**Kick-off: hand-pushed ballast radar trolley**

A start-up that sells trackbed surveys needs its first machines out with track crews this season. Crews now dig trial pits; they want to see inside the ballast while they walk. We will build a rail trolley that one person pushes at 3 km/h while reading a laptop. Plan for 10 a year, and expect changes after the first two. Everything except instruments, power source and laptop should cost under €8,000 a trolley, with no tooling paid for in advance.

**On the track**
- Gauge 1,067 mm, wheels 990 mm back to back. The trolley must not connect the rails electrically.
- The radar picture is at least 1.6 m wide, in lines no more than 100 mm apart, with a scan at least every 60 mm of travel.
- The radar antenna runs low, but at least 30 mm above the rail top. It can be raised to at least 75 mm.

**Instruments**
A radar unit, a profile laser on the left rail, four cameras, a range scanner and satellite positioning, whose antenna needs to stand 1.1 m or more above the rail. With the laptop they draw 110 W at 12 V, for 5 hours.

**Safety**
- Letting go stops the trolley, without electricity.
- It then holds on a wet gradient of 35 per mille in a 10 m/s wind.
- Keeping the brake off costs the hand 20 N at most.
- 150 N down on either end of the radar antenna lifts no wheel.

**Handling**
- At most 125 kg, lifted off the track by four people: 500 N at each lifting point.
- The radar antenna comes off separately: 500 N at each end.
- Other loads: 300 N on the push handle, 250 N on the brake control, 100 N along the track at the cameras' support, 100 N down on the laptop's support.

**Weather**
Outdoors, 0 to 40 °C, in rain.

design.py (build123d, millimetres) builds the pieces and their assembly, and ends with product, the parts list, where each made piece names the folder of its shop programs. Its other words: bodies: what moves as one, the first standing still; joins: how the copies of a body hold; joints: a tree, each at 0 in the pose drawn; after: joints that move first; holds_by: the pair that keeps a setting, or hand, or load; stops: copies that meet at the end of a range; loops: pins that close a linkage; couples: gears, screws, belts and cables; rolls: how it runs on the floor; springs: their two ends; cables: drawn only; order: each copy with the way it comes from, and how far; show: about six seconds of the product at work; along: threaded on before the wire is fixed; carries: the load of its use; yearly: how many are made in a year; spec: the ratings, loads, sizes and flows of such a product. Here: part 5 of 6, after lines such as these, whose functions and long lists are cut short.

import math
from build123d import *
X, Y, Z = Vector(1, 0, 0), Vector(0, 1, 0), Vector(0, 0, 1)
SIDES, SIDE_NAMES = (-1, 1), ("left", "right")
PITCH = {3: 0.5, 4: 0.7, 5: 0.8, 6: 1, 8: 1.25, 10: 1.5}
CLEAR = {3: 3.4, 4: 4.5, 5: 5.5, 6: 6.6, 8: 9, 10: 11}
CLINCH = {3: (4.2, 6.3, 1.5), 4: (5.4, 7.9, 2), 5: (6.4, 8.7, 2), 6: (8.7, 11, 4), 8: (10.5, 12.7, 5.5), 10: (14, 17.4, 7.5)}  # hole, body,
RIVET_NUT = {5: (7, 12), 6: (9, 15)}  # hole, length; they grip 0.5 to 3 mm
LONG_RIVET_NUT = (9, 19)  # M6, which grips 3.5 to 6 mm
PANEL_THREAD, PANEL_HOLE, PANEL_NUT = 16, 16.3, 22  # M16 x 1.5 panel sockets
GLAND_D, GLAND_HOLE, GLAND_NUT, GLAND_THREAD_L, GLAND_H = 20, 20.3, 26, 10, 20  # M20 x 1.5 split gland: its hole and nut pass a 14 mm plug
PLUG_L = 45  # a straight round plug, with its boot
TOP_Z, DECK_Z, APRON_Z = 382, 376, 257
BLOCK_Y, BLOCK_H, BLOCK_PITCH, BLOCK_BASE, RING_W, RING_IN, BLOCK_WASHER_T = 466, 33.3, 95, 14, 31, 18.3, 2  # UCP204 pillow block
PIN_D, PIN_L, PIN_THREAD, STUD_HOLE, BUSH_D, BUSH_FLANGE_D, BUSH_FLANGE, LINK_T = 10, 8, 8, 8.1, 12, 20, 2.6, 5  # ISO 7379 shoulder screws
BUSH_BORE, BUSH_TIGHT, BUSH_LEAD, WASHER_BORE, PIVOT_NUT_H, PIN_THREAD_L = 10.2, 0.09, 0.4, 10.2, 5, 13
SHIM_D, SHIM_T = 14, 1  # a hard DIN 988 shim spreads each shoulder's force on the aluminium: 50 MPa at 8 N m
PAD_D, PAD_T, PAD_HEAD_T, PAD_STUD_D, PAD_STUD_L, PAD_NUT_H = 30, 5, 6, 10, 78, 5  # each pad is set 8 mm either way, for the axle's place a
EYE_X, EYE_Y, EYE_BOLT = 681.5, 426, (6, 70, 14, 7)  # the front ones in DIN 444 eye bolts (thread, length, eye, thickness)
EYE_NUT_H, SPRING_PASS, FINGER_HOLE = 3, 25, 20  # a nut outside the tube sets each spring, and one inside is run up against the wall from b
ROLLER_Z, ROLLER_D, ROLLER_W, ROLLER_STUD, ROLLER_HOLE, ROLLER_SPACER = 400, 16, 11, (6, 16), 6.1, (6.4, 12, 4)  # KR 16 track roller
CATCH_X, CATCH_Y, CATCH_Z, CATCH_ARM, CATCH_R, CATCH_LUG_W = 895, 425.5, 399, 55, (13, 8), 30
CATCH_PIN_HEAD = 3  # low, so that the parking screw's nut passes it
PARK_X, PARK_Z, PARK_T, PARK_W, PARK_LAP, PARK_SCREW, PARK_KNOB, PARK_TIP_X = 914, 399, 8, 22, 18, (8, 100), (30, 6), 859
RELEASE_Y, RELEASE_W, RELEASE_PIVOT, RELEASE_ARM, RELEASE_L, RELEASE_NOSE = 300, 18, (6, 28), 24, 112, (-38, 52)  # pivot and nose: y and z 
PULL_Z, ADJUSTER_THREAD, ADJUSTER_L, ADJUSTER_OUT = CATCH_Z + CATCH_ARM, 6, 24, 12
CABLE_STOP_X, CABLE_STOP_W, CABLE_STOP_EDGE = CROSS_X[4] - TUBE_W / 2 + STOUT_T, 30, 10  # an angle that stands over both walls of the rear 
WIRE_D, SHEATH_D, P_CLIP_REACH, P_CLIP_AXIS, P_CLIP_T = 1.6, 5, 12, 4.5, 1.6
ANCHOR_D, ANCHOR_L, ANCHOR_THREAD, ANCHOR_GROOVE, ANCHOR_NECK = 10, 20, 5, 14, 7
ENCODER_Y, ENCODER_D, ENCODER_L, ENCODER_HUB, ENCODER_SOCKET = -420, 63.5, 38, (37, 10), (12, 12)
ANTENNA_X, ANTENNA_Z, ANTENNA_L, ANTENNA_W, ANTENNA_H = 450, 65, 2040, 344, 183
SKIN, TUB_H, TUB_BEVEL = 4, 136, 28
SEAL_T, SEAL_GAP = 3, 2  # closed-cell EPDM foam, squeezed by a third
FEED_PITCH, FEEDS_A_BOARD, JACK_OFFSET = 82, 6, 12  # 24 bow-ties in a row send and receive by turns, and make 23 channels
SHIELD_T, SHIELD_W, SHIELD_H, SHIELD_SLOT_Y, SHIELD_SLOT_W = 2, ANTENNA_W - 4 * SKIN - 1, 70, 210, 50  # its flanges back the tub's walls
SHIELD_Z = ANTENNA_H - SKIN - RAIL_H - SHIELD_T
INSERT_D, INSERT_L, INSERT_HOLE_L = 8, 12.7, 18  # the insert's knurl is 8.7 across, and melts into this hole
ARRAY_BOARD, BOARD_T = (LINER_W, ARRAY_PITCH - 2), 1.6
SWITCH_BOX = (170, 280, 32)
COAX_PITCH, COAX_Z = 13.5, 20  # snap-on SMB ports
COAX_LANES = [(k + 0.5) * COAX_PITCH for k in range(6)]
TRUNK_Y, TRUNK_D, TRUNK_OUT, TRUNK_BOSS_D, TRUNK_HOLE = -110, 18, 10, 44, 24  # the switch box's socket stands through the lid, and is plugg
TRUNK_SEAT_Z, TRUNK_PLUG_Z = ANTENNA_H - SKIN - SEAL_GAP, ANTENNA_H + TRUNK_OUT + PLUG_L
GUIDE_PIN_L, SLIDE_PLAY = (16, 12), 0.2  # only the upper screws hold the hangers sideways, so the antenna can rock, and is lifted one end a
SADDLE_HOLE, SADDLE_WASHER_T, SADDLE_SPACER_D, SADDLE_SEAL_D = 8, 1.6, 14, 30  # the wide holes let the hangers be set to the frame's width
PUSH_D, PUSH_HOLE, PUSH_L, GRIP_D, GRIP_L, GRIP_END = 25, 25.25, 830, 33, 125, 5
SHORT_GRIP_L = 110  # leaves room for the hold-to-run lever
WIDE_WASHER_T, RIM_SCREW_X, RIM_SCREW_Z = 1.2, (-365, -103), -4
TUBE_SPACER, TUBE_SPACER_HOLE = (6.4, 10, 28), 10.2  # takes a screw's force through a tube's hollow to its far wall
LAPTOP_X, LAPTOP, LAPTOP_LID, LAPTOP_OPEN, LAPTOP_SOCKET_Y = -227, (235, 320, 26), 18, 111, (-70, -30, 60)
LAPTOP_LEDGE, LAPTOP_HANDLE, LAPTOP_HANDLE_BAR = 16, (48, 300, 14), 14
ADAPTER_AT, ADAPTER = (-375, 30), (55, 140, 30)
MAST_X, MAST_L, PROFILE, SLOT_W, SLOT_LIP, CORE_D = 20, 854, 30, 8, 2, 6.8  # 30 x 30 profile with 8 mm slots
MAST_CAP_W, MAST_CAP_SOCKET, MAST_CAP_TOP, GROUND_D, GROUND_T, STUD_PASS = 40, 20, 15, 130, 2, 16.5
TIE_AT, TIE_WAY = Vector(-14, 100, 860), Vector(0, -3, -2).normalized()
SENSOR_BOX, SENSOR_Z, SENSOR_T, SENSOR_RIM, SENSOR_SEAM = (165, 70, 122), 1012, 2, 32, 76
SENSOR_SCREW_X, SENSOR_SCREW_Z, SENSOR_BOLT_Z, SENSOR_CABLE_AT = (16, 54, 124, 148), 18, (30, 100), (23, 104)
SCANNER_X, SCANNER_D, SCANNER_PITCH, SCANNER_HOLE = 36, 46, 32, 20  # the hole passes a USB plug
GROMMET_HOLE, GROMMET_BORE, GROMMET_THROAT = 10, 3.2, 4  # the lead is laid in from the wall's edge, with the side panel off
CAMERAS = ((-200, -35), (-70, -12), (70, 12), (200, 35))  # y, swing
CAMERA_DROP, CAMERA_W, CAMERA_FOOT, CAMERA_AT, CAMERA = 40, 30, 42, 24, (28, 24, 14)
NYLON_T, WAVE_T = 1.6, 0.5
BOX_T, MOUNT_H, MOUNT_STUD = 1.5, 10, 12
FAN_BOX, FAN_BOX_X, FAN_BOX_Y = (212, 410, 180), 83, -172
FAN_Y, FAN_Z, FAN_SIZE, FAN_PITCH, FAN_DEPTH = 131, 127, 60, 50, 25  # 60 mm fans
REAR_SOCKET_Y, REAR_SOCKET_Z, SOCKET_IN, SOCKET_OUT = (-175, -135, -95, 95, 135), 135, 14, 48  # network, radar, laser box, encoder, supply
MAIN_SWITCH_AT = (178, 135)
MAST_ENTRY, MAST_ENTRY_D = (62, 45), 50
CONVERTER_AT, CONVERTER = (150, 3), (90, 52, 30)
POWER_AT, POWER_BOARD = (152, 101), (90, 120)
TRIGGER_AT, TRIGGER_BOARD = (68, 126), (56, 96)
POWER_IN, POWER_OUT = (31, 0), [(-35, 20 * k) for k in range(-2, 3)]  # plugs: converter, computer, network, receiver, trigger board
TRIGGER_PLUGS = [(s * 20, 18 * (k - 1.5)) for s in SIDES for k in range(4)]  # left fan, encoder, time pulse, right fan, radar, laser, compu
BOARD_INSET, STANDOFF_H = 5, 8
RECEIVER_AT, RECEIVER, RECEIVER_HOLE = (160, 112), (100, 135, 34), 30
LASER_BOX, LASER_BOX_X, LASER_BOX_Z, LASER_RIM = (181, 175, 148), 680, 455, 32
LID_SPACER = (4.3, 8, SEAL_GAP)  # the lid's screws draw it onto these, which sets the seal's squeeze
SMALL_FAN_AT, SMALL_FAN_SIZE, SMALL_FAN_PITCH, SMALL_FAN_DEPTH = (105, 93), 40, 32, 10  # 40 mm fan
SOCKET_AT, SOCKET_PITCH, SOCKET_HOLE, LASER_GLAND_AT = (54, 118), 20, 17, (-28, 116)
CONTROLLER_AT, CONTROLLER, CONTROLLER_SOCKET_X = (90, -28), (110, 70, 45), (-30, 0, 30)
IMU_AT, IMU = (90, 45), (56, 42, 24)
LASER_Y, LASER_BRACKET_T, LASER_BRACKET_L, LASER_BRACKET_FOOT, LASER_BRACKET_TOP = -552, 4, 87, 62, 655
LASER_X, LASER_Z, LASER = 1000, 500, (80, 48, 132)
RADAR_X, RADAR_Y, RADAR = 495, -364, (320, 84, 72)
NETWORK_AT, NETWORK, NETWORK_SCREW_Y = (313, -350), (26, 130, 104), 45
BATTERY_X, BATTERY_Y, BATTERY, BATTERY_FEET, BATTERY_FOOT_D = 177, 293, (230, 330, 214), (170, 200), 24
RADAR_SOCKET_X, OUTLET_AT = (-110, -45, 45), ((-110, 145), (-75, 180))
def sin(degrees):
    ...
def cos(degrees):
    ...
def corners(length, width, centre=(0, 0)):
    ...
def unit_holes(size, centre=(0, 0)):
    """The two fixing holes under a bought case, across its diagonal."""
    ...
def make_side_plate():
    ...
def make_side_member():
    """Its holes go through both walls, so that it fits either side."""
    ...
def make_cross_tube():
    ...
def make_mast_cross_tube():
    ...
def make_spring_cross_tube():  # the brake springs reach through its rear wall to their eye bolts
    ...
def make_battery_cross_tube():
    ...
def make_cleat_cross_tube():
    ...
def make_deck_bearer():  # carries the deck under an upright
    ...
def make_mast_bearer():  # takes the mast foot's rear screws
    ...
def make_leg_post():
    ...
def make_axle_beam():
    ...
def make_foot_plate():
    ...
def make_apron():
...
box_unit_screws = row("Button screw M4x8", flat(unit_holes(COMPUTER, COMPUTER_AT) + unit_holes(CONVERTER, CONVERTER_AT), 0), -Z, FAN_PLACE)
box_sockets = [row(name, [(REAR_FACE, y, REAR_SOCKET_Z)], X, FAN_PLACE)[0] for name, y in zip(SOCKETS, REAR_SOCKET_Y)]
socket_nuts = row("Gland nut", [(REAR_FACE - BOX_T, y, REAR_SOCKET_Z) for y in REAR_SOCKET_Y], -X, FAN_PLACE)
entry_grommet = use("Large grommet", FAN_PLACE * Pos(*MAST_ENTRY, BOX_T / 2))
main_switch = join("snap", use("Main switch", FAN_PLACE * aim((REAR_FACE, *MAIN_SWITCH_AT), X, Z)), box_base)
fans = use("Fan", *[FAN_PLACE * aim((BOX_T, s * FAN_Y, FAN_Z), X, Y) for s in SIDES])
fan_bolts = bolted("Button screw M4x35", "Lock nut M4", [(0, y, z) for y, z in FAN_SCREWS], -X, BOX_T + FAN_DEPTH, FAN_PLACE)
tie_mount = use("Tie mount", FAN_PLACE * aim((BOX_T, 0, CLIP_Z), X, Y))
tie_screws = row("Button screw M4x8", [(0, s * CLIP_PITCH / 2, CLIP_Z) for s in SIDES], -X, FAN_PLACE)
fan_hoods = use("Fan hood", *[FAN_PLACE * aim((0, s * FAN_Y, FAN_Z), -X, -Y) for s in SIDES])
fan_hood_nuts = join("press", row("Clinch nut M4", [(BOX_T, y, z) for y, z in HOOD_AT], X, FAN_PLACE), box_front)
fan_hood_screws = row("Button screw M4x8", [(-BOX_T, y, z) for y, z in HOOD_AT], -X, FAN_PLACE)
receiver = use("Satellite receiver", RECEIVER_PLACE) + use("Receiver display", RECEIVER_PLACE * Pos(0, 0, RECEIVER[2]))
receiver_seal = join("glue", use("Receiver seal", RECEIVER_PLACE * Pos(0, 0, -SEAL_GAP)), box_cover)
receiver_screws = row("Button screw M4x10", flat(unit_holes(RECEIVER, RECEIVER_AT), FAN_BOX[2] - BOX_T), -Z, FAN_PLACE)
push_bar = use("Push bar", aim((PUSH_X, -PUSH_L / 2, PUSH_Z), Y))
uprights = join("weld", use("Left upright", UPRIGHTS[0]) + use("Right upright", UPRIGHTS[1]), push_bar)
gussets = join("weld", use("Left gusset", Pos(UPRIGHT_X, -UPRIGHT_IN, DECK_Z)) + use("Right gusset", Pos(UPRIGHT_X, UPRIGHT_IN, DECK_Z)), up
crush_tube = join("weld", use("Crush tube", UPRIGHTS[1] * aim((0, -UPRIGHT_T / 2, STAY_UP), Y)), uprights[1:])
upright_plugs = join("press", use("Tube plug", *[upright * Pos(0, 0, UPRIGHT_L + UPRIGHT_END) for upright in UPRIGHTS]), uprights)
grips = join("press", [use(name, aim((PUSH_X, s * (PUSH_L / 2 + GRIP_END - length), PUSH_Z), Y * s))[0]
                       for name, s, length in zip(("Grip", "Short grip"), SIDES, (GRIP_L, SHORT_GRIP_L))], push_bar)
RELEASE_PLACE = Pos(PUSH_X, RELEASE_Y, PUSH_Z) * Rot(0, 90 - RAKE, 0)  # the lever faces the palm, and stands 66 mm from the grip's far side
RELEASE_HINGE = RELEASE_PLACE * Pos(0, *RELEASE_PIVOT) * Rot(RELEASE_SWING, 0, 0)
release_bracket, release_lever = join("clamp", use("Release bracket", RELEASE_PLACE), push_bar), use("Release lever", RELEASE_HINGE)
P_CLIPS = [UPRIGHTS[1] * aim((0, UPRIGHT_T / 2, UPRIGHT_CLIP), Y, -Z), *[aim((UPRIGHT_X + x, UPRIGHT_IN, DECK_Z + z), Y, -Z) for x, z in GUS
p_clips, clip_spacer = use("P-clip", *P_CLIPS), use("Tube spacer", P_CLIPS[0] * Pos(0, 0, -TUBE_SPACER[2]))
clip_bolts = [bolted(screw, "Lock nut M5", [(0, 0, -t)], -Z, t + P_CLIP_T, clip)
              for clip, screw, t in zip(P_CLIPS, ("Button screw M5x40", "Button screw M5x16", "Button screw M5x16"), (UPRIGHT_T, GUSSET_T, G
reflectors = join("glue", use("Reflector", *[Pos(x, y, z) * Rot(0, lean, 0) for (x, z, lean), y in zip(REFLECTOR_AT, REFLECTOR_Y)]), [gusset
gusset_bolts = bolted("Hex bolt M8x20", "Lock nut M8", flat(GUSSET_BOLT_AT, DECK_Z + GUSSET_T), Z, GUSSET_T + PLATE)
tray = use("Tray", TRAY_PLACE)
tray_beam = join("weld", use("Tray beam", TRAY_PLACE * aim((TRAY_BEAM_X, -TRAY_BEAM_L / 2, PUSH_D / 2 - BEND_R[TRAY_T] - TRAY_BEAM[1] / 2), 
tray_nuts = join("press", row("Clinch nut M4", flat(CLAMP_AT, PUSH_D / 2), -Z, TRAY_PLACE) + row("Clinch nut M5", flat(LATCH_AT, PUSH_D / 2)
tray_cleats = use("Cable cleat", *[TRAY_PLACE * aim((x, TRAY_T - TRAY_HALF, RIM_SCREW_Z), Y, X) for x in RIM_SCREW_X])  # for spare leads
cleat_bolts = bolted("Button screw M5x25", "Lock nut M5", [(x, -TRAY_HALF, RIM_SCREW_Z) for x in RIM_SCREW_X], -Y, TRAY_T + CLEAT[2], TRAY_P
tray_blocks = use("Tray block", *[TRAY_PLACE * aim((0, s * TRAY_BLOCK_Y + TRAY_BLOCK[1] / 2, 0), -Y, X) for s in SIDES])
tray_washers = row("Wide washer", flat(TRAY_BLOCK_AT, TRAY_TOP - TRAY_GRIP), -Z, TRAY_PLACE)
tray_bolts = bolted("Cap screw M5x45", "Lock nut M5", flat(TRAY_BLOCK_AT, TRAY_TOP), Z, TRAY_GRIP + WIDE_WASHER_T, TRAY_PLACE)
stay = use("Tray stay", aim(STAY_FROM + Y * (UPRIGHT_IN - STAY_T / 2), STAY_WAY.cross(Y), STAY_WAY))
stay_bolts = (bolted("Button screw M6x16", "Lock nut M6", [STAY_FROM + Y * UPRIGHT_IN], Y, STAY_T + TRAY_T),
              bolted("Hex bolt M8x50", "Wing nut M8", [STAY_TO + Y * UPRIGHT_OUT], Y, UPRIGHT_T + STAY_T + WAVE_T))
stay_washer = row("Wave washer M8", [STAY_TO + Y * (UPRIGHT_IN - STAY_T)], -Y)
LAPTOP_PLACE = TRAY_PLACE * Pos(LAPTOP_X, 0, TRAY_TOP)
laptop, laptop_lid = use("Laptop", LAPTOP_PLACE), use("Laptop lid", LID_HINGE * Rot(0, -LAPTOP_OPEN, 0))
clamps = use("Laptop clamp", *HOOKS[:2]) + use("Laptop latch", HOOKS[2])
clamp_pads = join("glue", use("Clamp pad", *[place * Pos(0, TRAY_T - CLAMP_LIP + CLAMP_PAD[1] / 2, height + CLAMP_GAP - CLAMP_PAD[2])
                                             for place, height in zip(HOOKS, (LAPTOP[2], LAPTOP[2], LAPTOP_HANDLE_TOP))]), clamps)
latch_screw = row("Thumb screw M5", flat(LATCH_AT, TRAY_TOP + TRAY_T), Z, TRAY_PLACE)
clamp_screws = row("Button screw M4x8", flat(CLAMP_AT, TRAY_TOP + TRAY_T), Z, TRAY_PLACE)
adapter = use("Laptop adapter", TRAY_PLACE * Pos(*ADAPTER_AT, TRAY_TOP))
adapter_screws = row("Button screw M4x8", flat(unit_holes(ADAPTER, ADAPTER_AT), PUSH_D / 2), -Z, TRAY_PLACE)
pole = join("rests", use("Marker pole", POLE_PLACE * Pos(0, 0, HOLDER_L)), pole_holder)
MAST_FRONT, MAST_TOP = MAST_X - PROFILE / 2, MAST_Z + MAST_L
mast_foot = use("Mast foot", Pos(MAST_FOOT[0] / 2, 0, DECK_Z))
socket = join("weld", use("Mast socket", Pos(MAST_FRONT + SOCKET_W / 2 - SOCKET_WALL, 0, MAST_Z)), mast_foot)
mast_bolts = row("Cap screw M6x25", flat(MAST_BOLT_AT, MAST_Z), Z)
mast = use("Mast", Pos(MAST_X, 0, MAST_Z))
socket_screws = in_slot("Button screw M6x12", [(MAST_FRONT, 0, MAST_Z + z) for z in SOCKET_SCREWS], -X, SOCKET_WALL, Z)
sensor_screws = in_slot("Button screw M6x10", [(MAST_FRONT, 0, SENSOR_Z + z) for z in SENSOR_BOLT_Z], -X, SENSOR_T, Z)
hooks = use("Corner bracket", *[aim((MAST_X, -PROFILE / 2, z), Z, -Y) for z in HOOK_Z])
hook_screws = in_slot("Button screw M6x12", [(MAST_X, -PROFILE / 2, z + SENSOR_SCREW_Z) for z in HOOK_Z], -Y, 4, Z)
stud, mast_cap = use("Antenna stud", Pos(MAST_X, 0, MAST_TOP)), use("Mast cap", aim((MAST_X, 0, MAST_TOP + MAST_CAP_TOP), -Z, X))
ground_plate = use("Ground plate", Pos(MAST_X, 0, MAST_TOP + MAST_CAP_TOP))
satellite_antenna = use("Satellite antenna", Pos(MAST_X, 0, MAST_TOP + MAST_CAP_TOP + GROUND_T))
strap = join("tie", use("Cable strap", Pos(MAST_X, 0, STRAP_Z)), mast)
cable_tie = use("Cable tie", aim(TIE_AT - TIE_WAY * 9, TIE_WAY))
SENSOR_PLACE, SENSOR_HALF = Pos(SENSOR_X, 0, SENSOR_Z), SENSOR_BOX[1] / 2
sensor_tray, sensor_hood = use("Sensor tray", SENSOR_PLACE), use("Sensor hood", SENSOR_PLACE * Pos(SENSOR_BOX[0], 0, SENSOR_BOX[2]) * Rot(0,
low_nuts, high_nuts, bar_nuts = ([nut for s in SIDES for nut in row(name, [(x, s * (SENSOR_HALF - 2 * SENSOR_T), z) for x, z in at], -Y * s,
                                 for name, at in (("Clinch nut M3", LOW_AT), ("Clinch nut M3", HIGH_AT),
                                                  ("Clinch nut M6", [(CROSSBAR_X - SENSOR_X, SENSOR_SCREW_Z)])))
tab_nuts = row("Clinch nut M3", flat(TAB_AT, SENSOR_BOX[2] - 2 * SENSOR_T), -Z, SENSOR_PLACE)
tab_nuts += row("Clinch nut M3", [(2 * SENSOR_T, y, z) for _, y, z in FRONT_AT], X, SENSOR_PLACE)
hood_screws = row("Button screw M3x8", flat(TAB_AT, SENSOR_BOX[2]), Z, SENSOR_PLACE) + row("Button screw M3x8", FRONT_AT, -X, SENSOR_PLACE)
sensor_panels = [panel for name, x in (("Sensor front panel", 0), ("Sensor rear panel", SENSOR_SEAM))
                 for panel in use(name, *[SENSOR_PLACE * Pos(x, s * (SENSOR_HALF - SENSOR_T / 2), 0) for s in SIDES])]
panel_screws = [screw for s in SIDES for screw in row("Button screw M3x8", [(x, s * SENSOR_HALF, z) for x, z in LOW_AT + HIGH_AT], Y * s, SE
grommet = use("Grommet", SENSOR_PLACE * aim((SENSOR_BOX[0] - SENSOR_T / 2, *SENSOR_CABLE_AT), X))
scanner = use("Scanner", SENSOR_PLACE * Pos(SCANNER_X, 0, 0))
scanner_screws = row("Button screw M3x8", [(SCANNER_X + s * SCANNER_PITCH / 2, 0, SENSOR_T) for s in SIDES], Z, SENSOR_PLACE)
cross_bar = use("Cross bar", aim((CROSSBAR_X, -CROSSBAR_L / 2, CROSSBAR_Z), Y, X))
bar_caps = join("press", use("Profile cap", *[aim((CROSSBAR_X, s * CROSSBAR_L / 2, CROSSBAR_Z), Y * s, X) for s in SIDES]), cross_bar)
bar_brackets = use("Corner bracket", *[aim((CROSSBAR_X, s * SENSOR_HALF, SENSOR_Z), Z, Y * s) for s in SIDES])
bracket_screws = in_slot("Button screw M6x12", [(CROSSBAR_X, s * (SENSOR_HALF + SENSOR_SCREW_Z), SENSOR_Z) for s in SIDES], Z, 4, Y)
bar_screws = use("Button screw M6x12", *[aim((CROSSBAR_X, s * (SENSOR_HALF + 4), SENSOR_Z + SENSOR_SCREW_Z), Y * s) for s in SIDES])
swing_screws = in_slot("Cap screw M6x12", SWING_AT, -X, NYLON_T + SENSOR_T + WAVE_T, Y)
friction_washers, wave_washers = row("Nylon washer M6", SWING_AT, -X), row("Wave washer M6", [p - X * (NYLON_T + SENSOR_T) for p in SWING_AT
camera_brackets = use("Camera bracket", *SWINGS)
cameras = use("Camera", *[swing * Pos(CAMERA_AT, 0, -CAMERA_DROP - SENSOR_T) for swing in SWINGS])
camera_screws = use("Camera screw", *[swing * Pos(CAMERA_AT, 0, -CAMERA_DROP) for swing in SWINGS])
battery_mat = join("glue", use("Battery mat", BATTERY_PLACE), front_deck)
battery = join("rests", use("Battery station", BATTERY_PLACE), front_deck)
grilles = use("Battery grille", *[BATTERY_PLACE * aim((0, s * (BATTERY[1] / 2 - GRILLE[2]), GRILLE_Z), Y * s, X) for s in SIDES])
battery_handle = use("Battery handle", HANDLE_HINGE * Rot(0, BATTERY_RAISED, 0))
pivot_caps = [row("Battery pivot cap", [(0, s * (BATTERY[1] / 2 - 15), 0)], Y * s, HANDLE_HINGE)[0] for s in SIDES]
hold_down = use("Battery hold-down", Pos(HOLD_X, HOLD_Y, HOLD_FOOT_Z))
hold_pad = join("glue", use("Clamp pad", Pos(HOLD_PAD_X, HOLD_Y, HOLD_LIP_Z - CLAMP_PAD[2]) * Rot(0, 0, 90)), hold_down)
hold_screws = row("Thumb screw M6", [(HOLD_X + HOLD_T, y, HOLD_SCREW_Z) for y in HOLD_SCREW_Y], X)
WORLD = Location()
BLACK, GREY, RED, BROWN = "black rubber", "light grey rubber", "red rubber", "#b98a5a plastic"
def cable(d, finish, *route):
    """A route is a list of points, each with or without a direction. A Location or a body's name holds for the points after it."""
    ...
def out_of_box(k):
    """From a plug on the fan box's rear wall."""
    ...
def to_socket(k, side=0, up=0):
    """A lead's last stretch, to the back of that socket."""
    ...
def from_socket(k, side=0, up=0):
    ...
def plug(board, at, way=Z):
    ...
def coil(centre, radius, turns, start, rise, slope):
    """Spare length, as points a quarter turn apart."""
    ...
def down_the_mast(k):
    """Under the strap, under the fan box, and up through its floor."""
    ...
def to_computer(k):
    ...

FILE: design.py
def coax(feed):
    """From a bow-tie up between the absorber's stacks, along under the shield and through its slot to the switch box. Those that send take the -x ports."""
    s, under, over = math.copysign(1, feed), SHIELD_Z - 21, SHIELD_Z + SHIELD_T + COAX_Z
    y, slot = feed - JACK_OFFSET, s * SHIELD_SLOT_Y
    lane, way = COAX_LANES[int(abs(feed) // (2 * FEED_PITCH))] * SIDES[FEED_Y.index(feed) % 2], math.copysign(1, slot - y)
    run = [((lane, y + way * (28 + abs(lane) / 2), under), Y * way), ((lane, slot - way * 21, under), Y * way)] if abs(slot - y) > 70 else []
    return cable(2.5, BROWN, "antenna", ANTENNA, ((0, y, ARRAY_Z + BOARD_T + 10), Z), ((0, y, under - 24), Z), *run, ((lane, slot, SHIELD_Z), Z),
                 ((lane, slot - s * 22, over), -Y * s), ((lane, s * (SWITCH_BOX[1] / 2 + 5), over), -Y * s))


def in_clip(clip):
    return clip, ((-10, P_CLIP_REACH, P_CLIP_AXIS), X), ((10, P_CLIP_REACH, P_CLIP_AXIS), X)


def from_camera(k):
    """The leads of the two on the right are tied together."""
    y, side = CAMERAS[k][0], X * (3.2 * (k - 2.5))
    if y < 0:
        return (-18, y * 0.9, 925), (-14, y * 0.4, 860)
    return (-16, 110 + y * 0.4, 905), *[(TIE_AT + side + TIE_WAY * (12 * s), TIE_WAY) for s in SIDES], (-8, 22 + 4 * k, 820)


OUTLET_X, RADAR_SOCKET_Y, NETWORK_SOCKET_Y = BATTERY_X + BATTERY[0] / 2 + 8, RADAR_Y + RADAR[1] / 2 + 12 + PLUG_L, NETWORK_AT[1] + NETWORK[1] / 2 + 3
OUTLETS = [(OUTLET_X, BATTERY_Y + y, DECK_Z + z) for y, z in OUTLET_AT]
RADAR_SOCKETS = [(RADAR_X + x, RADAR_SOCKET_Y, DECK_Z + MOUNT_H + 26) for x in RADAR_SOCKET_X]
NETWORK_SOCKETS = [((NETWORK_AT[0], NETWORK_SOCKET_Y, DECK_Z + z), -Y) for z in (26, 44, 62, 80)]
LAPTOP_SOCKETS = [(-LAPTOP_LEDGE - 4, y, 13) for y in LAPTOP_SOCKET_Y]
CONTROLLER_SOCKETS = [((CONTROLLER_AT[0] + x, CONTROLLER_AT[1], BOX_T + CONTROLLER[2] + PLUG_L), -Z) for x in CONTROLLER_SOCKET_X]
CONVERTER_POLES = [(CONVERTER_AT[0] - CONVERTER[0] / 2 + 7, CONVERTER_AT[1] + y, BOX_T + CONVERTER[2] + 4) for y in (14, -4, -14)]
SWITCH_POLES = [(REAR_FACE - 17, MAIN_SWITCH_AT[0], MAIN_SWITCH_AT[1] + s * 3.5) for s in SIDES]
POWER_POLES = [((POWER_AT[0] + POWER_IN[0], POWER_AT[1] + s * 3.6, STANDOFF_H + BOARD_T + 15), -Z) for s in SIDES]
RECEIVER_SOCKETS = [((RECEIVER_AT[0] + x, RECEIVER_AT[1] + y, FAN_BOX[2] + SEAL_GAP - 6), Z) for x, y in corners(10, 10)]  # supply, antenna, data, time pulse
BATTERY_CORE, ADAPTER_Z = (REAR_FACE - SOCKET_IN, REAR_SOCKET_Y[4], REAR_SOCKET_Z), TRAY_TOP + ADAPTER[2] / 2
TRUNK_AT = (ANTENNA_X, TRUNK_Y)
SHEATH = (RELEASE_PLACE, ((0, *RELEASE_NOSE), -Y), (-32, -84, 48), (-70, -58, 2), (-48, -8, -80), (-14, -5, -160),
          *in_clip(P_CLIPS[0]), WORLD, (1000, 297, 745), (955, 296, 660), (940, 290, 610), (928, 272, 555),
          *in_clip(P_CLIPS[1]), *in_clip(P_CLIPS[2]), WORLD, (948, 274, 392), (995, 298, 392), (1030, 348, 420), (1014, 398, 448),
          ((CABLE_STOP_X + ADJUSTER_OUT + 10, PULL_Y, PULL_Z), -X))

CABLES = [
    # Bowden cable: the wire, and its lined sheath. It works only the catch, so the pads' wear changes neither its 33 N nor its 10 mm.
    cable(WIRE_D, "stainless steel", "release lever", RELEASE_HINGE, ((0, NIPPLE_AT[0] - 4, NIPPLE_AT[1]), Vector(0, -cos(RELEASE_SWING), sin(RELEASE_SWING))),
          "frame", *SHEATH, ((CABLE_STOP_X + ADJUSTER_OUT - ADJUSTER_L, PULL_Y, PULL_Z), -X), "brake catch", ((CATCH_X + ANCHOR_NECK / 2, PULL_Y, PULL_Z), -X)),
    cable(SHEATH_D, BLACK, *SHEATH),
    # Supply
    cable(7, BLACK, *out_of_box(4), (385, -5, 503), (388, 70, 470), (366, 160, 500), (OUTLETS[0], -X)),
    cable(2.5, RED, FAN_PLACE, (Vector(BATTERY_CORE) + Y * 1.5, -X), ((172, 157, 139), Y), (SWITCH_POLES[1], X)),
    cable(2.5, RED, FAN_PLACE, (SWITCH_POLES[0], -X), (176, 166, 110), (182, 115, 62), POWER_POLES[1]),
    cable(2.5, BLACK, FAN_PLACE, (Vector(BATTERY_CORE) - Y * 1.5, -X), (178, 126, 112), (182, 100, 62), POWER_POLES[0]),
    cable(5, BLACK, (OUTLETS[1], X), (365, 218, 582), (470, 218, 629), (655, 218, 670), (733, 218, 732), (760, 205, 875), (796, 180, 1019), TRAY_PLACE,
          ((-442, 150, 0), Z), (-408, 146, 36),
          ((ADAPTER_AT[0], ADAPTER_AT[1] + ADAPTER[1] / 2, ADAPTER_Z), -Y)),
    cable(4, BLACK, TRAY_PLACE, ((ADAPTER_AT[0] + ADAPTER[0] / 2, 20, ADAPTER_Z), X), (-300, 40, TRAY_TOP + 6), LAPTOP_PLACE, (LAPTOP_SOCKETS[2], X)),
    # Branches in the fan box
    cable(4, BLACK, FAN_PLACE, plug(POWER_AT, POWER_OUT[0]), ((115, 40, 62), -Y), (CONVERTER_POLES[0], -Z)),
    cable(4, BLACK, FAN_PLACE, plug(POWER_AT, POWER_OUT[1]), (104, 66, 85), (50, -10, 105), *to_computer(7)),
    cable(3, BLACK, FAN_PLACE, plug(POWER_AT, POWER_OUT[2]), (120, 84, 90), (128, -120, 112), *to_socket(0, 1.5)),
    cable(3, BLACK, FAN_PLACE, plug(POWER_AT, POWER_OUT[3]), *coil((145, 112, 60), 36, 1.25, 270, 14, 0), RECEIVER_SOCKETS[0]),
    cable(3, BLACK, FAN_PLACE, plug(POWER_AT, POWER_OUT[4]), ((102, 147, 42), -X), plug(TRIGGER_AT, TRIGGER_PLUGS[7], -Z)),
    cable(3, RED, FAN_PLACE, (CONVERTER_POLES[1], Z), (114, -14, 80), (130, -100, 105), *to_socket(1, 1.5)),
    cable(3, RED, FAN_PLACE, (CONVERTER_POLES[2], Z), (116, -22, 72), (132, -72, 102), *to_socket(2, 2, -2)),
    cable(2.5, GREY, FAN_PLACE, plug(TRIGGER_AT, TRIGGER_PLUGS[4]), (90, 80, 105), (112, -100, 122), *to_socket(1, -1.5)),
    cable(2.5, GREY, FAN_PLACE, plug(TRIGGER_AT, TRIGGER_PLUGS[5]), (94, 96, 115), (116, -62, 126), *to_socket(2, -2, -2)),
    cable(4, GREY, FAN_PLACE, plug(TRIGGER_AT, TRIGGER_PLUGS[1]), (70, 108, 100), *to_socket(3)),
    cable(2, BLACK, FAN_PLACE, plug(TRIGGER_AT, TRIGGER_PLUGS[0]), (46, 80, 110), (40, 10, 150), *coil((72, -50, 160), 36, 1, 180, -8, 0),
          ((14, FAN_SIZE / 2 - FAN_Y, FAN_Z + 15), -Y)),
    cable(2, BLACK, FAN_PLACE, plug(TRIGGER_AT, TRIGGER_PLUGS[3]), *coil((72, 150, 55), 34, 1.5, 270, 8, 0), (24, 158, 68), ((14, FAN_Y, FAN_Z - FAN_SIZE / 2), Z)),
    # Data in the fan box: network, receiver, time pulse, trigger board, laser controller, inertial sensor
    cable(3, GREY, FAN_PLACE, from_socket(0, -1.5), (110, -150, 120), (50, -60, 110), *to_computer(6)),
    cable(3, GREY, FAN_PLACE, (RECEIVER_SOCKETS[2][0], -Z), *coil((135, 80, 145), 36, 1.25, 90, -10, 0), (50, 0, 115), *to_computer(5)),
    cable(2, GREY, FAN_PLACE, (RECEIVER_SOCKETS[3][0], -Z), *coil((135, 145, 145), 36, 1.25, 90, -10, 0), (56, 132, 85), plug(TRIGGER_AT, TRIGGER_PLUGS[2], -Z)),
    cable(3, GREY, FAN_PLACE, plug(TRIGGER_AT, TRIGGER_PLUGS[6]), (80, 110, 90), (44, 0, 100), *to_computer(8)),
    cable(3, GREY, FAN_PLACE, from_socket(2, -2, 2), (110, -100, 140), (46, -50, 122), *to_computer(9)),
    cable(3, GREY, FAN_PLACE, from_socket(2, 2, 2), (110, -90, 146), (46, -62, 130), *to_computer(10)),
    # Radar, network and encoder
    cable(6, BLACK, *out_of_box(0), (378, -328, 508), ((386, -282, 484), Y), ((350, -232, 464), -X), NETWORK_SOCKETS[3]),
    cable(7, BLACK, *out_of_box(1), (420, -275, 512), ((502, -228, 488), X), ((540, -227, 450), -Z), (RADAR_SOCKETS[2], -Y)),
    cable(5, GREY, (RADAR_SOCKETS[0], Y), ((350, -228, 405), -X), NETWORK_SOCKETS[0]),

    cable(7, BLACK, (RADAR_SOCKETS[1], Y), (ANTENNA_X + 10, -185, 420), (ANTENNA_X + 12, -125, 392),
          "antenna", ((*TRUNK_AT, ANTENNA_Z + TRUNK_PLUG_Z), -Z)),
    *map(coax, FEED_Y),
    cable(5, GREY, *out_of_box(3), (388, -85, 480), (385, -125, 370), CLIPS[0], ((-35, 0, CLIP_AXIS), X), ((25, 0, CLIP_AXIS), X), WORLD, (190, -180, 250),
          CLIPS[1], ((-30, 0, CLIP_AXIS), X), ((30, 0, CLIP_AXIS), X), WORLD, (185, -355, 135), (190, -390, 106),
          ENCODER_PLACE, ((ENCODER_D / 2 + ENCODER_SOCKET[1], ENCODER_L / 2, 0), -X)),
    cable(5, BLACK, LAPTOP_PLACE, (LAPTOP_SOCKETS[1], -X), TRAY_PLACE, (-285, 0, 42), (-310, 80, 44), (-365, 118, 22), ((-412, 114, 22), -X),
          ((-440, 112, -8), -Z), WORLD, (822, 112, 926), (798, 125, 777),
          (768, 150, 638), (776, 160, 510), (745, 185, 440), *coil((675, 150, 418), 52, 2.25, 90, -12, 0), (560, 20, 395), (420, -120, 405), (322, -215, 418),
          NETWORK_SOCKETS[1]),
    cable(5, BLACK, LAPTOP_PLACE, (LAPTOP_SOCKETS[0], -X), TRAY_PLACE, (-330, -78, 20), ((-412, -82, 22), -X), ((-440, -80, -8), -Z), WORLD, (811, -65, 886),
          (788, -20, 698), (767, 10, 560), (725, 25, 466),
          (623, 10, 425), (430, -110, 425), (322, -210, 436), NETWORK_SOCKETS[2]),
    # Laser box
    cable(6, GREY, *out_of_box(2), (390, -240, 490), (470, -190, 442), (555, -195, 432), (574, -265, 470), (578, -310, 540), LASER_PLACE,
          ((-64, *SOCKET_AT), X)),
    cable(5, GREY, LASER_PLACE, ((10, *SOCKET_AT), X), (50, 10, 124), CONTROLLER_SOCKETS[0]),
    cable(3, GREY, LASER_PLACE, ((10, SOCKET_AT[0] + 4, SOCKET_AT[1]), X), (75, 50, 90), ((*IMU_AT, BOX_T + IMU[2] + 6), -Z)),
    cable(2, BLACK, LASER_PLACE, (CONTROLLER_SOCKETS[1][0], Z), (92, -45, 122), (102, -72, 132),
          ((SMALL_FAN_AT[0], BOX_T + SMALL_FAN_DEPTH / 2 - LASER_HALF, SMALL_FAN_AT[1] + SMALL_FAN_SIZE / 2), -Z)),
    cable(6, "dark grey rubber", ((LASER_X - 6, LASER_Y - LASER[1] / 2, LASER_Z + LASER[2] + PLUG_L), Z), ((990, -551, 703), Y), (984, -518, 665),
          (975, -492, 584), (940, -452, 556),
          LASER_PLACE, ((LASER_BOX[0] + GLAND_H + 2, *LASER_GLAND_AT), -X), ((LASER_BOX[0] - 14, *LASER_GLAND_AT), -X), CONTROLLER_SOCKETS[2]),
    # Mast
    *[cable(3, GREY, f"camera {k + 1}", place_of(cameras[k]), ((CAMERA[0] / 2 + 4, 0, -CAMERA[2] / 2), X), "frame", WORLD, *from_camera(k),
            *down_the_mast(k + 1), *to_computer(k)) for k in range(len(CAMERAS))],
    cable(3, BLACK, SENSOR_PLACE, ((SCANNER_X, 0, 14), Z), (70, 14, 85), ((SENSOR_BOX[0] - 15, *SENSOR_CABLE_AT), X),
          ((SENSOR_BOX[0] + 8, *SENSOR_CABLE_AT), X), WORLD, (44, 20, 1085), (40, 24, 930), (8, 28, 840),
          *down_the_mast(5), *to_computer(4)),
    cable(3, BLACK, ((MAST_X + 38, 0, MAST_TOP + MAST_CAP_TOP + GROUND_T + 7), X), ((84, 0, 1260), X), ((96, 0, 1244), -Z), (58, 8, 1215), (42, 30, 1175),
          *coil((18, 0, 1138), 34, 1.75, 90, -4, -0.6)[1:],
          (52, 26, 1075), (46, 0, 980), (40, -22, 900), (8, -28, 830), *down_the_mast(0), (75, 50, 70),
          *coil((140, 112, 95), 36, 1.25, 270, 14, 0), RECEIVER_SOCKETS[1]),
]


if __name__ == "__main__":
    assembly = Compound(children=[
        *placed("Side member", make_side_member()),  # Side member
        *placed("Cross tube", make_cross_tube()),  # Cross tube
        *placed("Mast cross tube", make_mast_cross_tube()),  # Mast cross tube
        *placed("Spring cross tube", make_spring_cross_tube()),  # Spring cross tube
        *placed("Battery cross tube", make_battery_cross_tube()),  # Battery cross tube
        *placed("Cleat cross tube", make_cleat_cross_tube()),  # Cleat cross tube
        *placed("Deck bearer", make_deck_bearer()),  # Deck bearer
        *placed("Mast bearer", make_mast_bearer()),  # Mast bearer
        *placed("Leg post", make_leg_post()),  # Leg post
        *placed("Axle beam", make_axle_beam()),  # Axle beam
        *placed("Foot plate", make_foot_plate()),  # Foot plate
        *placed("Side plate", make_side_plate()),  # Side plate
        *placed("Apron", make_apron()),  # Apron
        *placed("Front deck", make_front_deck()),  # Front deck
        *placed("Shelf", make_shelf()),  # Shelf
        *placed("Rear deck", make_rear_deck()),  # Rear deck
        *placed("Top strip", make_top_strip()),  # Top strip
        *placed("Corner cap", make_corner_cap()),  # Corner cap
        *placed("Lifting handle", make_lifting_handle()),  # Lifting handle
        *placed("Lever lug", make_lever_lug()),  # Lever lug
        *placed("Rocker lug", make_rocker_lug()),  # Rocker lug
        *placed("Catch lug", make_catch_lug()),  # Catch lug
        *placed("Parking lug", make_parking_lug()),  # Parking lug
        *placed("Clinch nut M8", make_clinch_nut(8)),  # Clinch nut M8
        *placed("Laser lug", make_laser_lug()),  # Laser lug
        *placed("Encoder plate", make_encoder_plate()),  # Encoder plate
        *placed("Cable stop", make_cable_stop()),  # Cable stop
        *placed("Tail bracket", make_tail_bracket()),  # Tail bracket
        *placed("Tail post", make_tail_post()),  # Tail post
        *placed("Domed plug", make_domed_plug()),  # Domed plug
        *placed("Tube spacer", make_washer(*TUBE_SPACER)),  # Tube spacer
        *placed("Button screw M6x45", make_button_screw(6, 45)),  # Button screw M6x45
        *placed("Cable cleat", make_cleat()),  # Cable cleat
        *placed("Button screw M5x20", make_button_screw(5, 20)),  # Button screw M5x20
        *placed("Pole arm", make_pole_arm()),  # Pole arm
        *placed("Pole holder", make_pole_holder()),  # Pole holder
        *placed("Clinch nut M6", make_clinch_nut(6)),  # Clinch nut M6
        *placed("Clinch nut M5", make_clinch_nut(5)),  # Clinch nut M5
        *placed("Rivet nut M5", make_rivet_nut(5, *RIVET_NUT[5])),  # Rivet nut M5
        *placed("Rivet nut M6", make_rivet_nut(6, *RIVET_NUT[6])),  # Rivet nut M6
        *placed("Long rivet nut", make_rivet_nut(6, *LONG_RIVET_NUT)),  # Long rivet nut
        *placed("Guide plate", make_guide_plate()),  # Guide plate
        *placed("Countersunk screw M6x30", make_countersunk_screw(6, 30)),  # Countersunk screw M6x30
        *placed("Set screw M4x6", make_set_screw(4, 6)),  # Set screw M4x6
        *placed("Axle tube", make_axle_tube()),  # Axle tube
        *placed("Stub axle", make_stub_axle()),  # Stub axle
        *placed("Spring pin", make_spring_pin()),  # Spring pin
        *placed("Bearing ring", make_bearing_ring()),  # Bearing ring
        *placed("Wheel spacer", make_wheel_spacer()),  # Wheel spacer
        *placed("Wheel", make_wheel()),  # Wheel
        *placed("Hub washer", make_hub_washer()),  # Hub washer
        *placed("Lock nut M10", make_lock_nut(10)),  # Lock nut M10
        *placed("Key", make_key()),  # Key
        *placed("Pillow block", make_pillow_block()),  # Pillow block
        *placed("Washer M10", make_washer(10.5, 20, BLOCK_WASHER_T)),  # Washer M10
        *placed("Hex bolt M10x35", make_hex_bolt(10, 35)),  # Hex bolt M10x35
        *placed("Encoder", make_encoder()),  # Encoder
        *placed("Encoder shaft", make_encoder_shaft()),  # Encoder shaft
        *placed("Button screw M3x8", make_button_screw(3, 8)),  # Button screw M3x8
        *placed("Lock nut M5", make_lock_nut(5)),  # Lock nut M5
        *placed("Lock nut M4", make_lock_nut(4)),  # Lock nut M4
        *placed("Cable clip", make_cable_clip()),  # Cable clip
        *placed("Pivot bush", make_pivot_bush()),  # Pivot bush
        *placed("Shoulder screw", make_shoulder_screw(PIN_L)),  # Shoulder screw
        *placed("Pivot nut", make_nut(PIN_THREAD, PIVOT_NUT_H)),  # Pivot nut
        *placed("Shim", make_washer(PIN_THREAD + 0.05, SHIM_D, SHIM_T)),  # Shim
        *placed("Brake lever", make_brake_lever()),  # Brake lever
        *placed("Brake bar", make_brake_bar()),  # Brake bar
        *placed("Bar sleeve", make_bar_sleeve()),  # Bar sleeve
        *placed("Hex bolt M8x20", make_hex_bolt(8, 20)),  # Hex bolt M8x20
        *placed("Brake link", make_brake_link()),  # Brake link
        *placed("Brake beam", make_brake_beam()),  # Brake beam
        *placed("Brake rocker", make_brake_rocker()),  # Brake rocker
        *placed("Brake shoe", make_brake_shoe()),  # Brake shoe
        *placed("Brake pad", make_brake_pad()),  # Brake pad
        *placed("Pad stud", make_pad_stud()),  # Pad stud
        *placed("Thin nut M10", make_nut(PAD_STUD_D, PAD_NUT_H)),  # Thin nut M10
        *placed("Lock nut M6", make_lock_nut(6)),  # Lock nut M6
        *placed("Beam plug", make_beam_plug()),  # Beam plug
        *placed("Spring anchor", make_spring_anchor()),  # Spring anchor
        *placed("Brake spring", make_brake_spring()),  # Brake spring
        *placed("Eye bolt", make_eye_bolt()),  # Eye bolt
        *placed("Thin nut M6", make_nut(EYE_BOLT[0], EYE_NUT_H)),  # Thin nut M6
        *placed("Brake catch", make_brake_catch()),  # Brake catch
        *placed("Catch pin", make_shoulder_screw(PIN_L, CATCH_PIN_HEAD)),  # Catch pin
        *placed("Roller stud", make_roller_stud()),  # Roller stud
        *placed("Catch roller", make_catch_roller()),  # Catch roller
        *placed("Roller spacer", make_washer(*ROLLER_SPACER)),  # Roller spacer
        *placed("Parking screw", make_parking_screw()),  # Parking screw
        *placed("Cable adjuster", make_cable_adjuster()),  # Cable adjuster
        *placed("Release bracket", make_release_bracket()),  # Release bracket
        *placed("Release lever", make_release_lever()),  # Release lever
        *placed("P-clip", make_p_clip()),  # P-clip
        *placed("Button screw M5x40", make_button_screw(5, 40)),  # Button screw M5x40
        *placed("Antenna tub", make_antenna_tub()),  # Antenna tub
        *placed("Tub end", make_tub_end()),  # Tub end
        *placed("Side lip", make_side_lip()),  # Side lip
        *placed("End lip", make_end_lip()),  # End lip
        *placed("Antenna pillar", make_antenna_pillar()),  # Antenna pillar
        *placed("Insert M6x12", make_insert()),  # Insert M6x12
        *placed("Antenna liner", make_antenna_liner()),  # Antenna liner
        *placed("Array board", make_array_board()),  # Array board
        *placed("Absorber", make_absorber()),  # Absorber
        *placed("Absorber packer", make_absorber_packer()),  # Absorber packer
        *placed("Antenna shield", make_antenna_shield()),  # Antenna shield
        *placed("Array switch box", make_array_switch_box()),  # Array switch box
        *placed("Button screw M4x8", make_button_screw(4, 8)),  # Button screw M4x8
        *placed("Antenna rail", make_antenna_rail()),  # Antenna rail
        *placed("Closed rivet nut", make_closed_rivet_nut()),  # Closed rivet nut
        *placed("Lid gasket", make_lid_gasket()),  # Lid gasket
        *placed("Antenna lid", make_antenna_lid()),  # Antenna lid
        *placed("Lid end", make_lid_end()),  # Lid end
        *placed("Antenna handle", make_antenna_handle()),  # Antenna handle
        *placed("Handle foot", make_handle_foot()),  # Handle foot
        *placed("Wide washer", make_washer(5.3, 15, WIDE_WASHER_T)),  # Wide washer
        *placed("Button screw M5x16", make_button_screw(5, 16)),  # Button screw M5x16
        *placed("Trunk seal", make_trunk_seal()),  # Trunk seal
        *placed("Split gland M20x10", make_split_gland()),  # Split gland M20x10
        *placed("Split gland nut", make_gland_nut(GLAND_D, GLAND_NUT)),  # Split gland nut
        *placed("Gland nut", make_gland_nut(PANEL_THREAD, PANEL_NUT)),  # Gland nut
        *placed("Lid sleeve", make_lid_sleeve()),  # Lid sleeve
        *placed("Sealing washer M6", make_sealing_washer()),  # Sealing washer M6
        *placed("Button screw M6x60", make_button_screw(6, 60)),  # Button screw M6x60
        *placed("Saddle spacer", make_washer(6.4, SADDLE_SPACER_D, SKIN + SEAL_GAP)),  # Saddle spacer
        *placed("Saddle seal", make_saddle_seal()),  # Saddle seal
        *placed("Saddle washer", make_washer(6.4, 18, SADDLE_WASHER_T)),  # Saddle washer
        *placed("Button screw M6x25", make_button_screw(6, 25)),  # Button screw M6x25
        *placed("Saddle", make_saddle()),  # Saddle
        *placed("Hanger plate", make_hanger_plate()),  # Hanger plate
        *placed("Keeper plate", make_keeper_plate()),  # Keeper plate
        *placed("Button screw M10x20", make_button_screw(10, 20)),  # Button screw M10x20
        *placed("Clinch nut M10", make_clinch_nut(10)),  # Clinch nut M10
        *placed("Lower guide screw", make_shoulder_screw(GUIDE_PIN_L[0])),  # Lower guide screw
        *placed("Upper guide screw", make_shoulder_screw(GUIDE_PIN_L[1])),  # Upper guide screw
        *placed("Slide washer", make_slide_washer()),  # Slide washer
        *placed("Plunger body", make_plunger_body()),  # Plunger body
        *placed("Plunger pin", make_plunger_pin()),  # Plunger pin
        *placed("Laser box outer panel", make_laser_box_outer_panel()),  # Laser box outer panel
        *placed("Laser box inner panel", make_laser_box_inner_panel()),  # Laser box inner panel
        *placed("Button screw M5x12", make_button_screw(5, 12)),  # Button screw M5x12
        *placed("Laser box body", make_laser_box_body()),  # Laser box body
        *placed("Clinch nut M4", make_clinch_nut(4)),  # Clinch nut M4
        *placed("Laser controller", make_laser_controller()),  # Laser controller
        *placed("Inertial sensor", make_inertial_sensor()),  # Inertial sensor
        *placed("Round connector", make_round_connector()),  # Round connector
        *placed("Button screw M3x10", make_button_screw(3, 10)),  # Button screw M3x10
        *placed("Lock nut M3", make_lock_nut(3)),  # Lock nut M3
        *placed("Small fan", make_fan(SMALL_FAN_SIZE, SMALL_FAN_PITCH, SMALL_FAN_DEPTH, CLEAR[3])),  # Small fan
        *placed("Small fan hood", make_fan_hood(SMALL_FAN_SIZE)),  # Small fan hood
        *placed("Button screw M3x16", make_button_screw(3, 16)),  # Button screw M3x16
        *placed("Laser box lid", make_laser_box_lid()),  # Laser box lid
        *placed("Laser lid seal", make_laser_lid_seal()),  # Laser lid seal
        *placed("Lid spacer", make_washer(*LID_SPACER)),  # Lid spacer
        *placed("Laser bracket", make_laser_bracket()),  # Laser bracket
        *placed("Cap screw M5x20", make_cap_screw(5, 20)),  # Cap screw M5x20
        *placed("Laser head", make_laser_head()),  # Laser head
        *placed("Button screw M4x12", make_button_screw(4, 12)),  # Button screw M4x12
        *placed("Radar unit", make_radar_unit()),  # Radar unit
        *placed("Rubber mount", make_rubber_mount()),  # Rubber mount
        *placed("Radar cover", make_radar_cover()),  # Radar cover
        *placed("Network switch", make_network_switch()),  # Network switch
        *placed("Network switch end", make_network_switch_end()),  # Network switch end
        *placed("Button screw M4x10", make_button_screw(4, 10)),  # Button screw M4x10
        *placed("Fan box base", make_fan_box_base()),  # Fan box base
        *placed("Fan box cover", make_fan_box_cover()),  # Fan box cover
        *placed("Fan box front", make_fan_box_front()),  # Fan box front
        *placed("Standoff M3x8", make_standoff()),  # Standoff M3x8
        *placed("Power board", make_power_board()),  # Power board
        *placed("Trigger board", make_trigger_board()),  # Trigger board
        *placed("Sensor computer", make_sensor_computer()),  # Sensor computer
        *placed("Converter", make_converter()),  # Converter
        *placed("Large grommet", make_grommet(MAST_ENTRY_D, 44, BOX_T)),  # Large grommet
        *placed("Main switch", make_rocker_switch()),  # Main switch
        *placed("Signal socket", make_panel_socket()),  # Signal socket
        *placed("Network socket", make_panel_socket()),  # Network socket
        *placed("Radar socket", make_panel_socket()),  # Radar socket
        *placed("Encoder socket", make_panel_socket()),  # Encoder socket
        *placed("Supply socket", make_panel_socket()),  # Supply socket
        *placed("Fan", make_fan(FAN_SIZE, FAN_PITCH, FAN_DEPTH, CLEAR[4])),  # Fan
        *placed("Fan hood", make_fan_hood(FAN_SIZE)),  # Fan hood
        *placed("Button screw M4x35", make_button_screw(4, 35)),  # Button screw M4x35
        *placed("Tie mount", make_tie_mount()),  # Tie mount
        *placed("Satellite receiver", make_receiver()),  # Satellite receiver
        *placed("Receiver display", make_receiver_display()),  # Receiver display
        *placed("Receiver seal", make_receiver_seal()),  # Receiver seal
        *placed("Push bar", make_push_bar()),  # Push bar
        *placed("Left upright", make_left_upright()),  # Left upright
        *placed("Right upright", make_right_upright()),  # Right upright
        *placed("Left gusset", make_left_gusset()),  # Left gusset
        *placed("Right gusset", make_right_gusset()),  # Right gusset
        *placed("Crush tube", make_crush_tube()),  # Crush tube
        *placed("Tube plug", make_tube_plug()),  # Tube plug
        *placed("Grip", make_grip(GRIP_L)),  # Grip
        *placed("Short grip", make_grip(SHORT_GRIP_L)),  # Short grip
        *placed("Reflector", make_reflector()),  # Reflector
        *placed("Lock nut M8", make_lock_nut(8)),  # Lock nut M8
        *placed("Tray", make_tray()),  # Tray
        *placed("Tray beam", make_tray_beam()),  # Tray beam
        *placed("Tray block", make_tray_block()),  # Tray block
        *placed("Button screw M5x25", make_button_screw(5, 25)),  # Button screw M5x25
        *placed("Cap screw M5x45", make_cap_screw(5, 45)),  # Cap screw M5x45
        *placed("Tray stay", make_tray_stay()),  # Tray stay
        *placed("Button screw M6x16", make_button_screw(6, 16)),  # Button screw M6x16
        *placed("Hex bolt M8x50", make_hex_bolt(8, 50)),  # Hex bolt M8x50
        *placed("Wing nut M8", make_wing_nut()),  # Wing nut M8
        *placed("Wave washer M8", make_washer(8.4, 16, WAVE_T)),  # Wave washer M8
        *placed("Laptop", make_laptop()),  # Laptop
        *placed("Laptop lid", make_laptop_lid()),  # Laptop lid
        *placed("Laptop clamp", make_laptop_clamp()),  # Laptop clamp
        *placed("Laptop latch", make_laptop_latch()),  # Laptop latch
        *placed("Thumb screw M5", make_thumb_screw(5, 10)),  # Thumb screw M5
        *placed("Clamp pad", make_clamp_pad()),  # Clamp pad
        *placed("Laptop adapter", make_laptop_adapter()),  # Laptop adapter
        *placed("Marker pole", make_marker_pole()),  # Marker pole
        *placed("Mast foot", make_mast_foot()),  # Mast foot
        *placed("Mast socket", make_mast_socket()),  # Mast socket
        *placed("Cap screw M6x25", make_cap_screw(6, 25)),  # Cap screw M6x25
        *placed("Mast", make_mast()),  # Mast
        *placed("Button screw M6x12", make_button_screw(6, 12)),  # Button screw M6x12
        *placed("Slot nut", make_slot_nut()),  # Slot nut
        *placed("Button screw M6x10", make_button_screw(6, 10)),  # Button screw M6x10
        *placed("Corner bracket", make_corner_bracket()),  # Corner bracket
        *placed("Antenna stud", make_antenna_stud()),  # Antenna stud
        *placed("Mast cap", make_mast_cap()),  # Mast cap
        *placed("Ground plate", make_ground_plate()),  # Ground plate
        *placed("Satellite antenna", make_satellite_antenna()),  # Satellite antenna
        *placed("Cable strap", make_cable_strap()),  # Cable strap
        *placed("Cable tie", make_cable_tie()),  # Cable tie
        *placed("Sensor tray", make_sensor_tray()),  # Sensor tray
        *placed("Sensor hood", make_sensor_hood()),  # Sensor hood
        *placed("Clinch nut M3", make_clinch_nut(3)),  # Clinch nut M3
        *placed("Sensor front panel", make_sensor_front_panel()),  # Sensor front panel
        *placed("Sensor rear panel", make_sensor_rear_panel()),  # Sensor rear panel
        *placed("Grommet", make_grommet(GROMMET_HOLE, GROMMET_BORE, SENSOR_T)),  # Grommet
        *placed("Scanner", make_scanner()),  # Scanner
        *placed("Cross bar", make_cross_bar()),  # Cross bar
        *placed("Profile cap", make_profile_cap()),  # Profile cap
        *placed("Cap screw M6x12", make_cap_screw(6, 12)),  # Cap screw M6x12
        *placed("Nylon washer M6", make_washer(6.4, 12, NYLON_T)),  # Nylon washer M6
        *placed("Wave washer M6", make_washer(6.4, 12, WAVE_T)),  # Wave washer M6
        *placed("Camera bracket", make_camera_bracket()),  # Camera bracket
        *placed("Camera", make_camera()),  # Camera
        *placed("Camera screw", make_button_screw(6.35, 9.5)),  # Camera screw
        *placed("Battery mat", make_battery_mat()),  # Battery mat
        *placed("Battery station", make_battery_station()),  # Battery station
        *placed("Battery grille", make_battery_grille()),  # Battery grille
        *placed("Battery handle", make_battery_handle()),  # Battery handle
        *placed("Battery pivot cap", make_battery_pivot_cap()),  # Battery pivot cap
        *placed("Battery hold-down", make_battery_hold_down()),  # Battery hold-down
        *placed("Thumb screw M6", make_thumb_screw(6, 16)),  # Thumb screw M6
    ])


def made(material, finish, *names):
    return {name: {"folder": name.lower().replace(" ", "_").replace("-", "_"), "material": material, "finish": finish} for name in names}


def bought(what, finish, material, grams, threads=()):
    return {"bought": what, "finish": finish, "material": material, "grams": grams, "threads": list(threads)}


def thread(male, d, start, way, length, pitch=None):
    return {"male": male, "d": d, "pitch": pitch or PITCH[d], "from": list(Vector(start)), "to": list(Vector(start) + way * length)}


def taps(points, way, d, depth):
    return [thread(False, d, point, way, depth) for point in points]


def cased(what, finish, grams, size):
    return bought(what, finish, "aluminium 6061-T6", grams, taps(unit_holes(size), Z, 4, 9))


STANDARDS = {"Button screw": "ISO7380", "Cap screw": "ISO4762", "Hex bolt": "ISO4017", "Countersunk screw": "ISO10642", "Set screw": "ISO4026",
             "Lock nut": "ISO10511", "Thin nut": "ISO4035", "Washer": "ISO7089", "Wing nut": "DIN315", "Clinch nut": "CLINCH",
             "Standoff": "STANDOFF", "Nylon washer": "NYLON", "Wave washer": "DIN137"}
A2, PLAIN = {"finish": "stainless steel", "material": "stainless steel 304"}, ("Clinch nut", "Standoff", "Nylon washer")
BEARING, PLUNGER = "UCP204 pillow block bearing, 20 mm bore, sealed", "spring index plunger M12x1.5, 6 mm pin, with rest position"
ENCODER = "through-bore rotary encoder 63.5 mm, bore 25, with tether, 1000 pulses, 5 V, IP65"
LAPTOP_NAME = "rugged laptop 13 inch with torque hinge"
STATION = "portable power station 1002 Wh, two 12 V 10 A outlets, battery protection and thermistor, carrying handle on a torque hinge"
NETWORK_NAME, RECEIVER_NAME = "network switch, 5 ports, 12 V 3 W", "RTK satellite receiver 12 V 2 W"
RELEASE_NAME = "hold-to-run lever for a 25 mm bar, with clamp and return spring, for a Bowden cable, 10 mm pull"
ROLLER_NAME = "stud type track roller KR 16, needle bearing, sealed, stainless"
pieces = {
    **made("aluminium 6063-T6", "aluminium", "Side member", "Cross tube", "Deck bearer", "Mast bearer", "Leg post", "Axle beam", "Pole holder", "Left upright",
           "Right upright", "Push bar", "Tray beam", "Mast", "Cross bar", "Mast socket", "Saddle",
           "Antenna rail", "Crush tube", "Battery cross tube", "Cleat cross tube", "Mast cross tube", "Spring cross tube", "Pole arm", "Tail post"),
    **made("aluminium 5052-H32", "aluminium", "Side plate", "Apron", "Front deck", "Rear deck", "Shelf", "Top strip", "Corner cap", "Left gusset",
           "Right gusset", "Tray", "Tray stay", "Antenna shield",
           "Ground plate", "Sensor tray", "Sensor hood", "Sensor front panel", "Sensor rear panel", "Camera bracket", "Fan box base", "Fan box cover",
           "Fan box front", "Fan hood", "Small fan hood", "Laser box body", "Laser box outer panel",
           "Laser box inner panel", "Laser box lid", "Laser bracket", "Radar cover", "Tail bracket"),
    **made("aluminium 5052-H32", "black paint", "Laptop clamp", "Laptop latch", "Battery hold-down"),
    **made("aluminium 6061-T6", "aluminium", "Foot plate", "Guide plate", "Lever lug", "Rocker lug", "Catch lug", "Laser lug", "Encoder plate", "Brake lever",
           "Brake bar", "Brake shoe", "Hanger plate", "Keeper plate",
           "Mast foot", "Lifting handle", "Cable stop", "Parking lug", "Lid sleeve"),
    **made("stainless steel 304", "stainless steel", "Axle tube", "Stub axle", "Wheel spacer", "Hub washer", "Brake link", "Brake rocker", "Brake beam",
           "Antenna handle", "Handle foot", "Pad stud", "Antenna stud"),
    **made("stainless steel 420", "stainless steel", "Brake catch"),
    **made("spring steel", "zinc steel", "Brake spring"),
    **made("PA6", "#efe9c4 plastic", "Wheel", "Tray block"),  # cast nylon, PA6 G
    **made("acetal (POM)", "white plastic", "Pivot bush", "Slide washer"),
    **made("ASA", "white plastic", "Antenna tub", "Tub end", "Antenna lid", "Lid end", "Side lip", "End lip", "Antenna pillar"),
    **made("ASA", "#e6e3c8 plastic", "Mast cap"),
    **made("acrylic", "#f0402c plastic", "Reflector"),
    **made("rubber EPDM", "black rubber", "Brake pad", "Battery mat"),
    **made("foam", "light grey foam", "Saddle seal", "Trunk seal", "Laser lid seal", "Receiver seal", "Clamp pad"),  # closed-cell EPDM foam
    **made("foam", "white foam", "Antenna liner", "Absorber packer"),  # expanded polystyrene
    **made("foam", "black foam", "Absorber"),  # carbon-loaded polyurethane foam
    **made("FR4", "green", "Array board", "Power board", "Trigger board"),

    **{name: {"bought": f"{STANDARDS[kind]} {size}", **({} if kind in PLAIN else A2)} for name in PLACES
       for kind, _, size in [name.rpartition(" ")] if kind in STANDARDS},
    "Split gland M20x10": bought("split cable entry M20x1.5 in two halves, with a slit seal for a 6 mm lead, IP54", "black plastic", "PC", 12,
                                 [thread(True, GLAND_D, (0, 0, 0), -Z, GLAND_THREAD_L, 1.5)]),
    **{name: bought(f"gland lock nut M{d}x1.5", "black plastic", "PA6", 2, [thread(False, d, (0, 0, 0), Z, 4, 1.5)])
       for name, d in (("Gland nut", PANEL_THREAD), ("Split gland nut", GLAND_D))},
    "Main switch": {"bought": "SWITCH rocker"},  # the 16 A type, for 12 V DC
    "Camera screw": bought("button head screw 1/4-20 x 3/8", "stainless steel", "stainless steel 304", 4, [thread(True, 6.35, (0, 0, 0), -Z, 9.5, 1.27)]),
    **{name: bought(f"ISO 7379 shoulder screw 10 x {length}, M8", "stainless steel", "stainless steel 304", grams,
                    [thread(True, PIN_THREAD, (0, 0, -length), -Z, PIN_THREAD_L)])
       for name, length, grams in (("Shoulder screw", PIN_L, 19), ("Lower guide screw", GUIDE_PIN_L[0], 24), ("Upper guide screw", GUIDE_PIN_L[1], 22))},
    "Catch pin": bought("low head shoulder screw 10 x 8, M8", "stainless steel", "stainless steel 304", 14,
                        [thread(True, PIN_THREAD, (0, 0, -PIN_L), -Z, PIN_THREAD_L)]),
    "Shim": bought("DIN 988 shim 8 x 14 x 1, hard", "stainless steel", "stainless spring steel 301", 0.8),
    "Spring pin": bought("ISO 8752 spring pin 5 x 24", "stainless steel", "stainless spring steel 301", 2.3),
    "Insert M6x12": bought("brass heat-set insert M6 x 12.7, 8.7 over the knurl, for an 8.0 hole", "brass", "brass C360", 3, taps([(0, 0, 0)], -Z, 6, INSERT_L)),
    **{f"Clinch nut M{d}": bought(f"self-clinching nut M{d} for a {CLINCH[d][0]} mm hole", "zinc steel", "bolt steel 23MnB4", grams,
                                  taps([(0, 0, -0.9)], Z, d, CLINCH[d][2] + 0.9)) for d, grams in ((8, 4), (10, 10))},
    "Parking screw": bought("flat knurled thumb screw M8 x 100, head as DIN 653, with a nylon patch", "stainless steel", "stainless steel 303", 70,
                            [thread(True, PARK_SCREW[0], (0, 0, 0), -Z, PARK_SCREW[1])]),
    "Eye bolt": bought("DIN 444 B eye bolt M6 x 70, fully threaded", "stainless steel", "stainless steel 304", 18,
                       [thread(True, EYE_BOLT[0], (0, 0, -EYE_BOLT[2] / 2), -Z, EYE_BOLT[1] - EYE_BOLT[2] / 2)]),
    "Roller stud": bought(ROLLER_NAME, "stainless steel", "stainless steel 420", 10, [thread(True, ROLLER_STUD[0], (0, 0, -ROLLER_STUD[1]), Z, 8)]),
    "Catch roller": bought(ROLLER_NAME, "stainless steel", "stainless steel 420", 9),
    "Roller spacer": bought("spacer 6.4 x 12 x 4", "stainless steel", "stainless steel 303", 2.5),
    "Lid spacer": bought("spacer 4.3 x 8 x 2", "stainless steel", "stainless steel 303", 0.6),
    **{f"Thumb screw M{d}": bought(f"DIN 464 knurled thumb screw M{d} x {length}", "stainless steel", "stainless steel 303", grams,
                                   [thread(True, d, (0, 0, 0), -Z, length)]) for d, length, grams in ((5, 10, 16), (6, 16, 29))},
    "Release bracket": bought(RELEASE_NAME, "black plastic", "PA6-GF30", 60),
    "Release lever": bought(RELEASE_NAME, "black plastic", "PA6-GF30", 25),
    "Cable adjuster": bought("Bowden cable adjuster M6 x 24 with lock nut", "stainless steel", "stainless steel 303", 9,
                             [thread(True, ADJUSTER_THREAD, (0, 0, 0), -Z, ADJUSTER_L - ADJUSTER_OUT)]),
    "P-clip": bought("P-clip for a 5 mm cable, M5 hole", "black plastic", "PA6", 1),
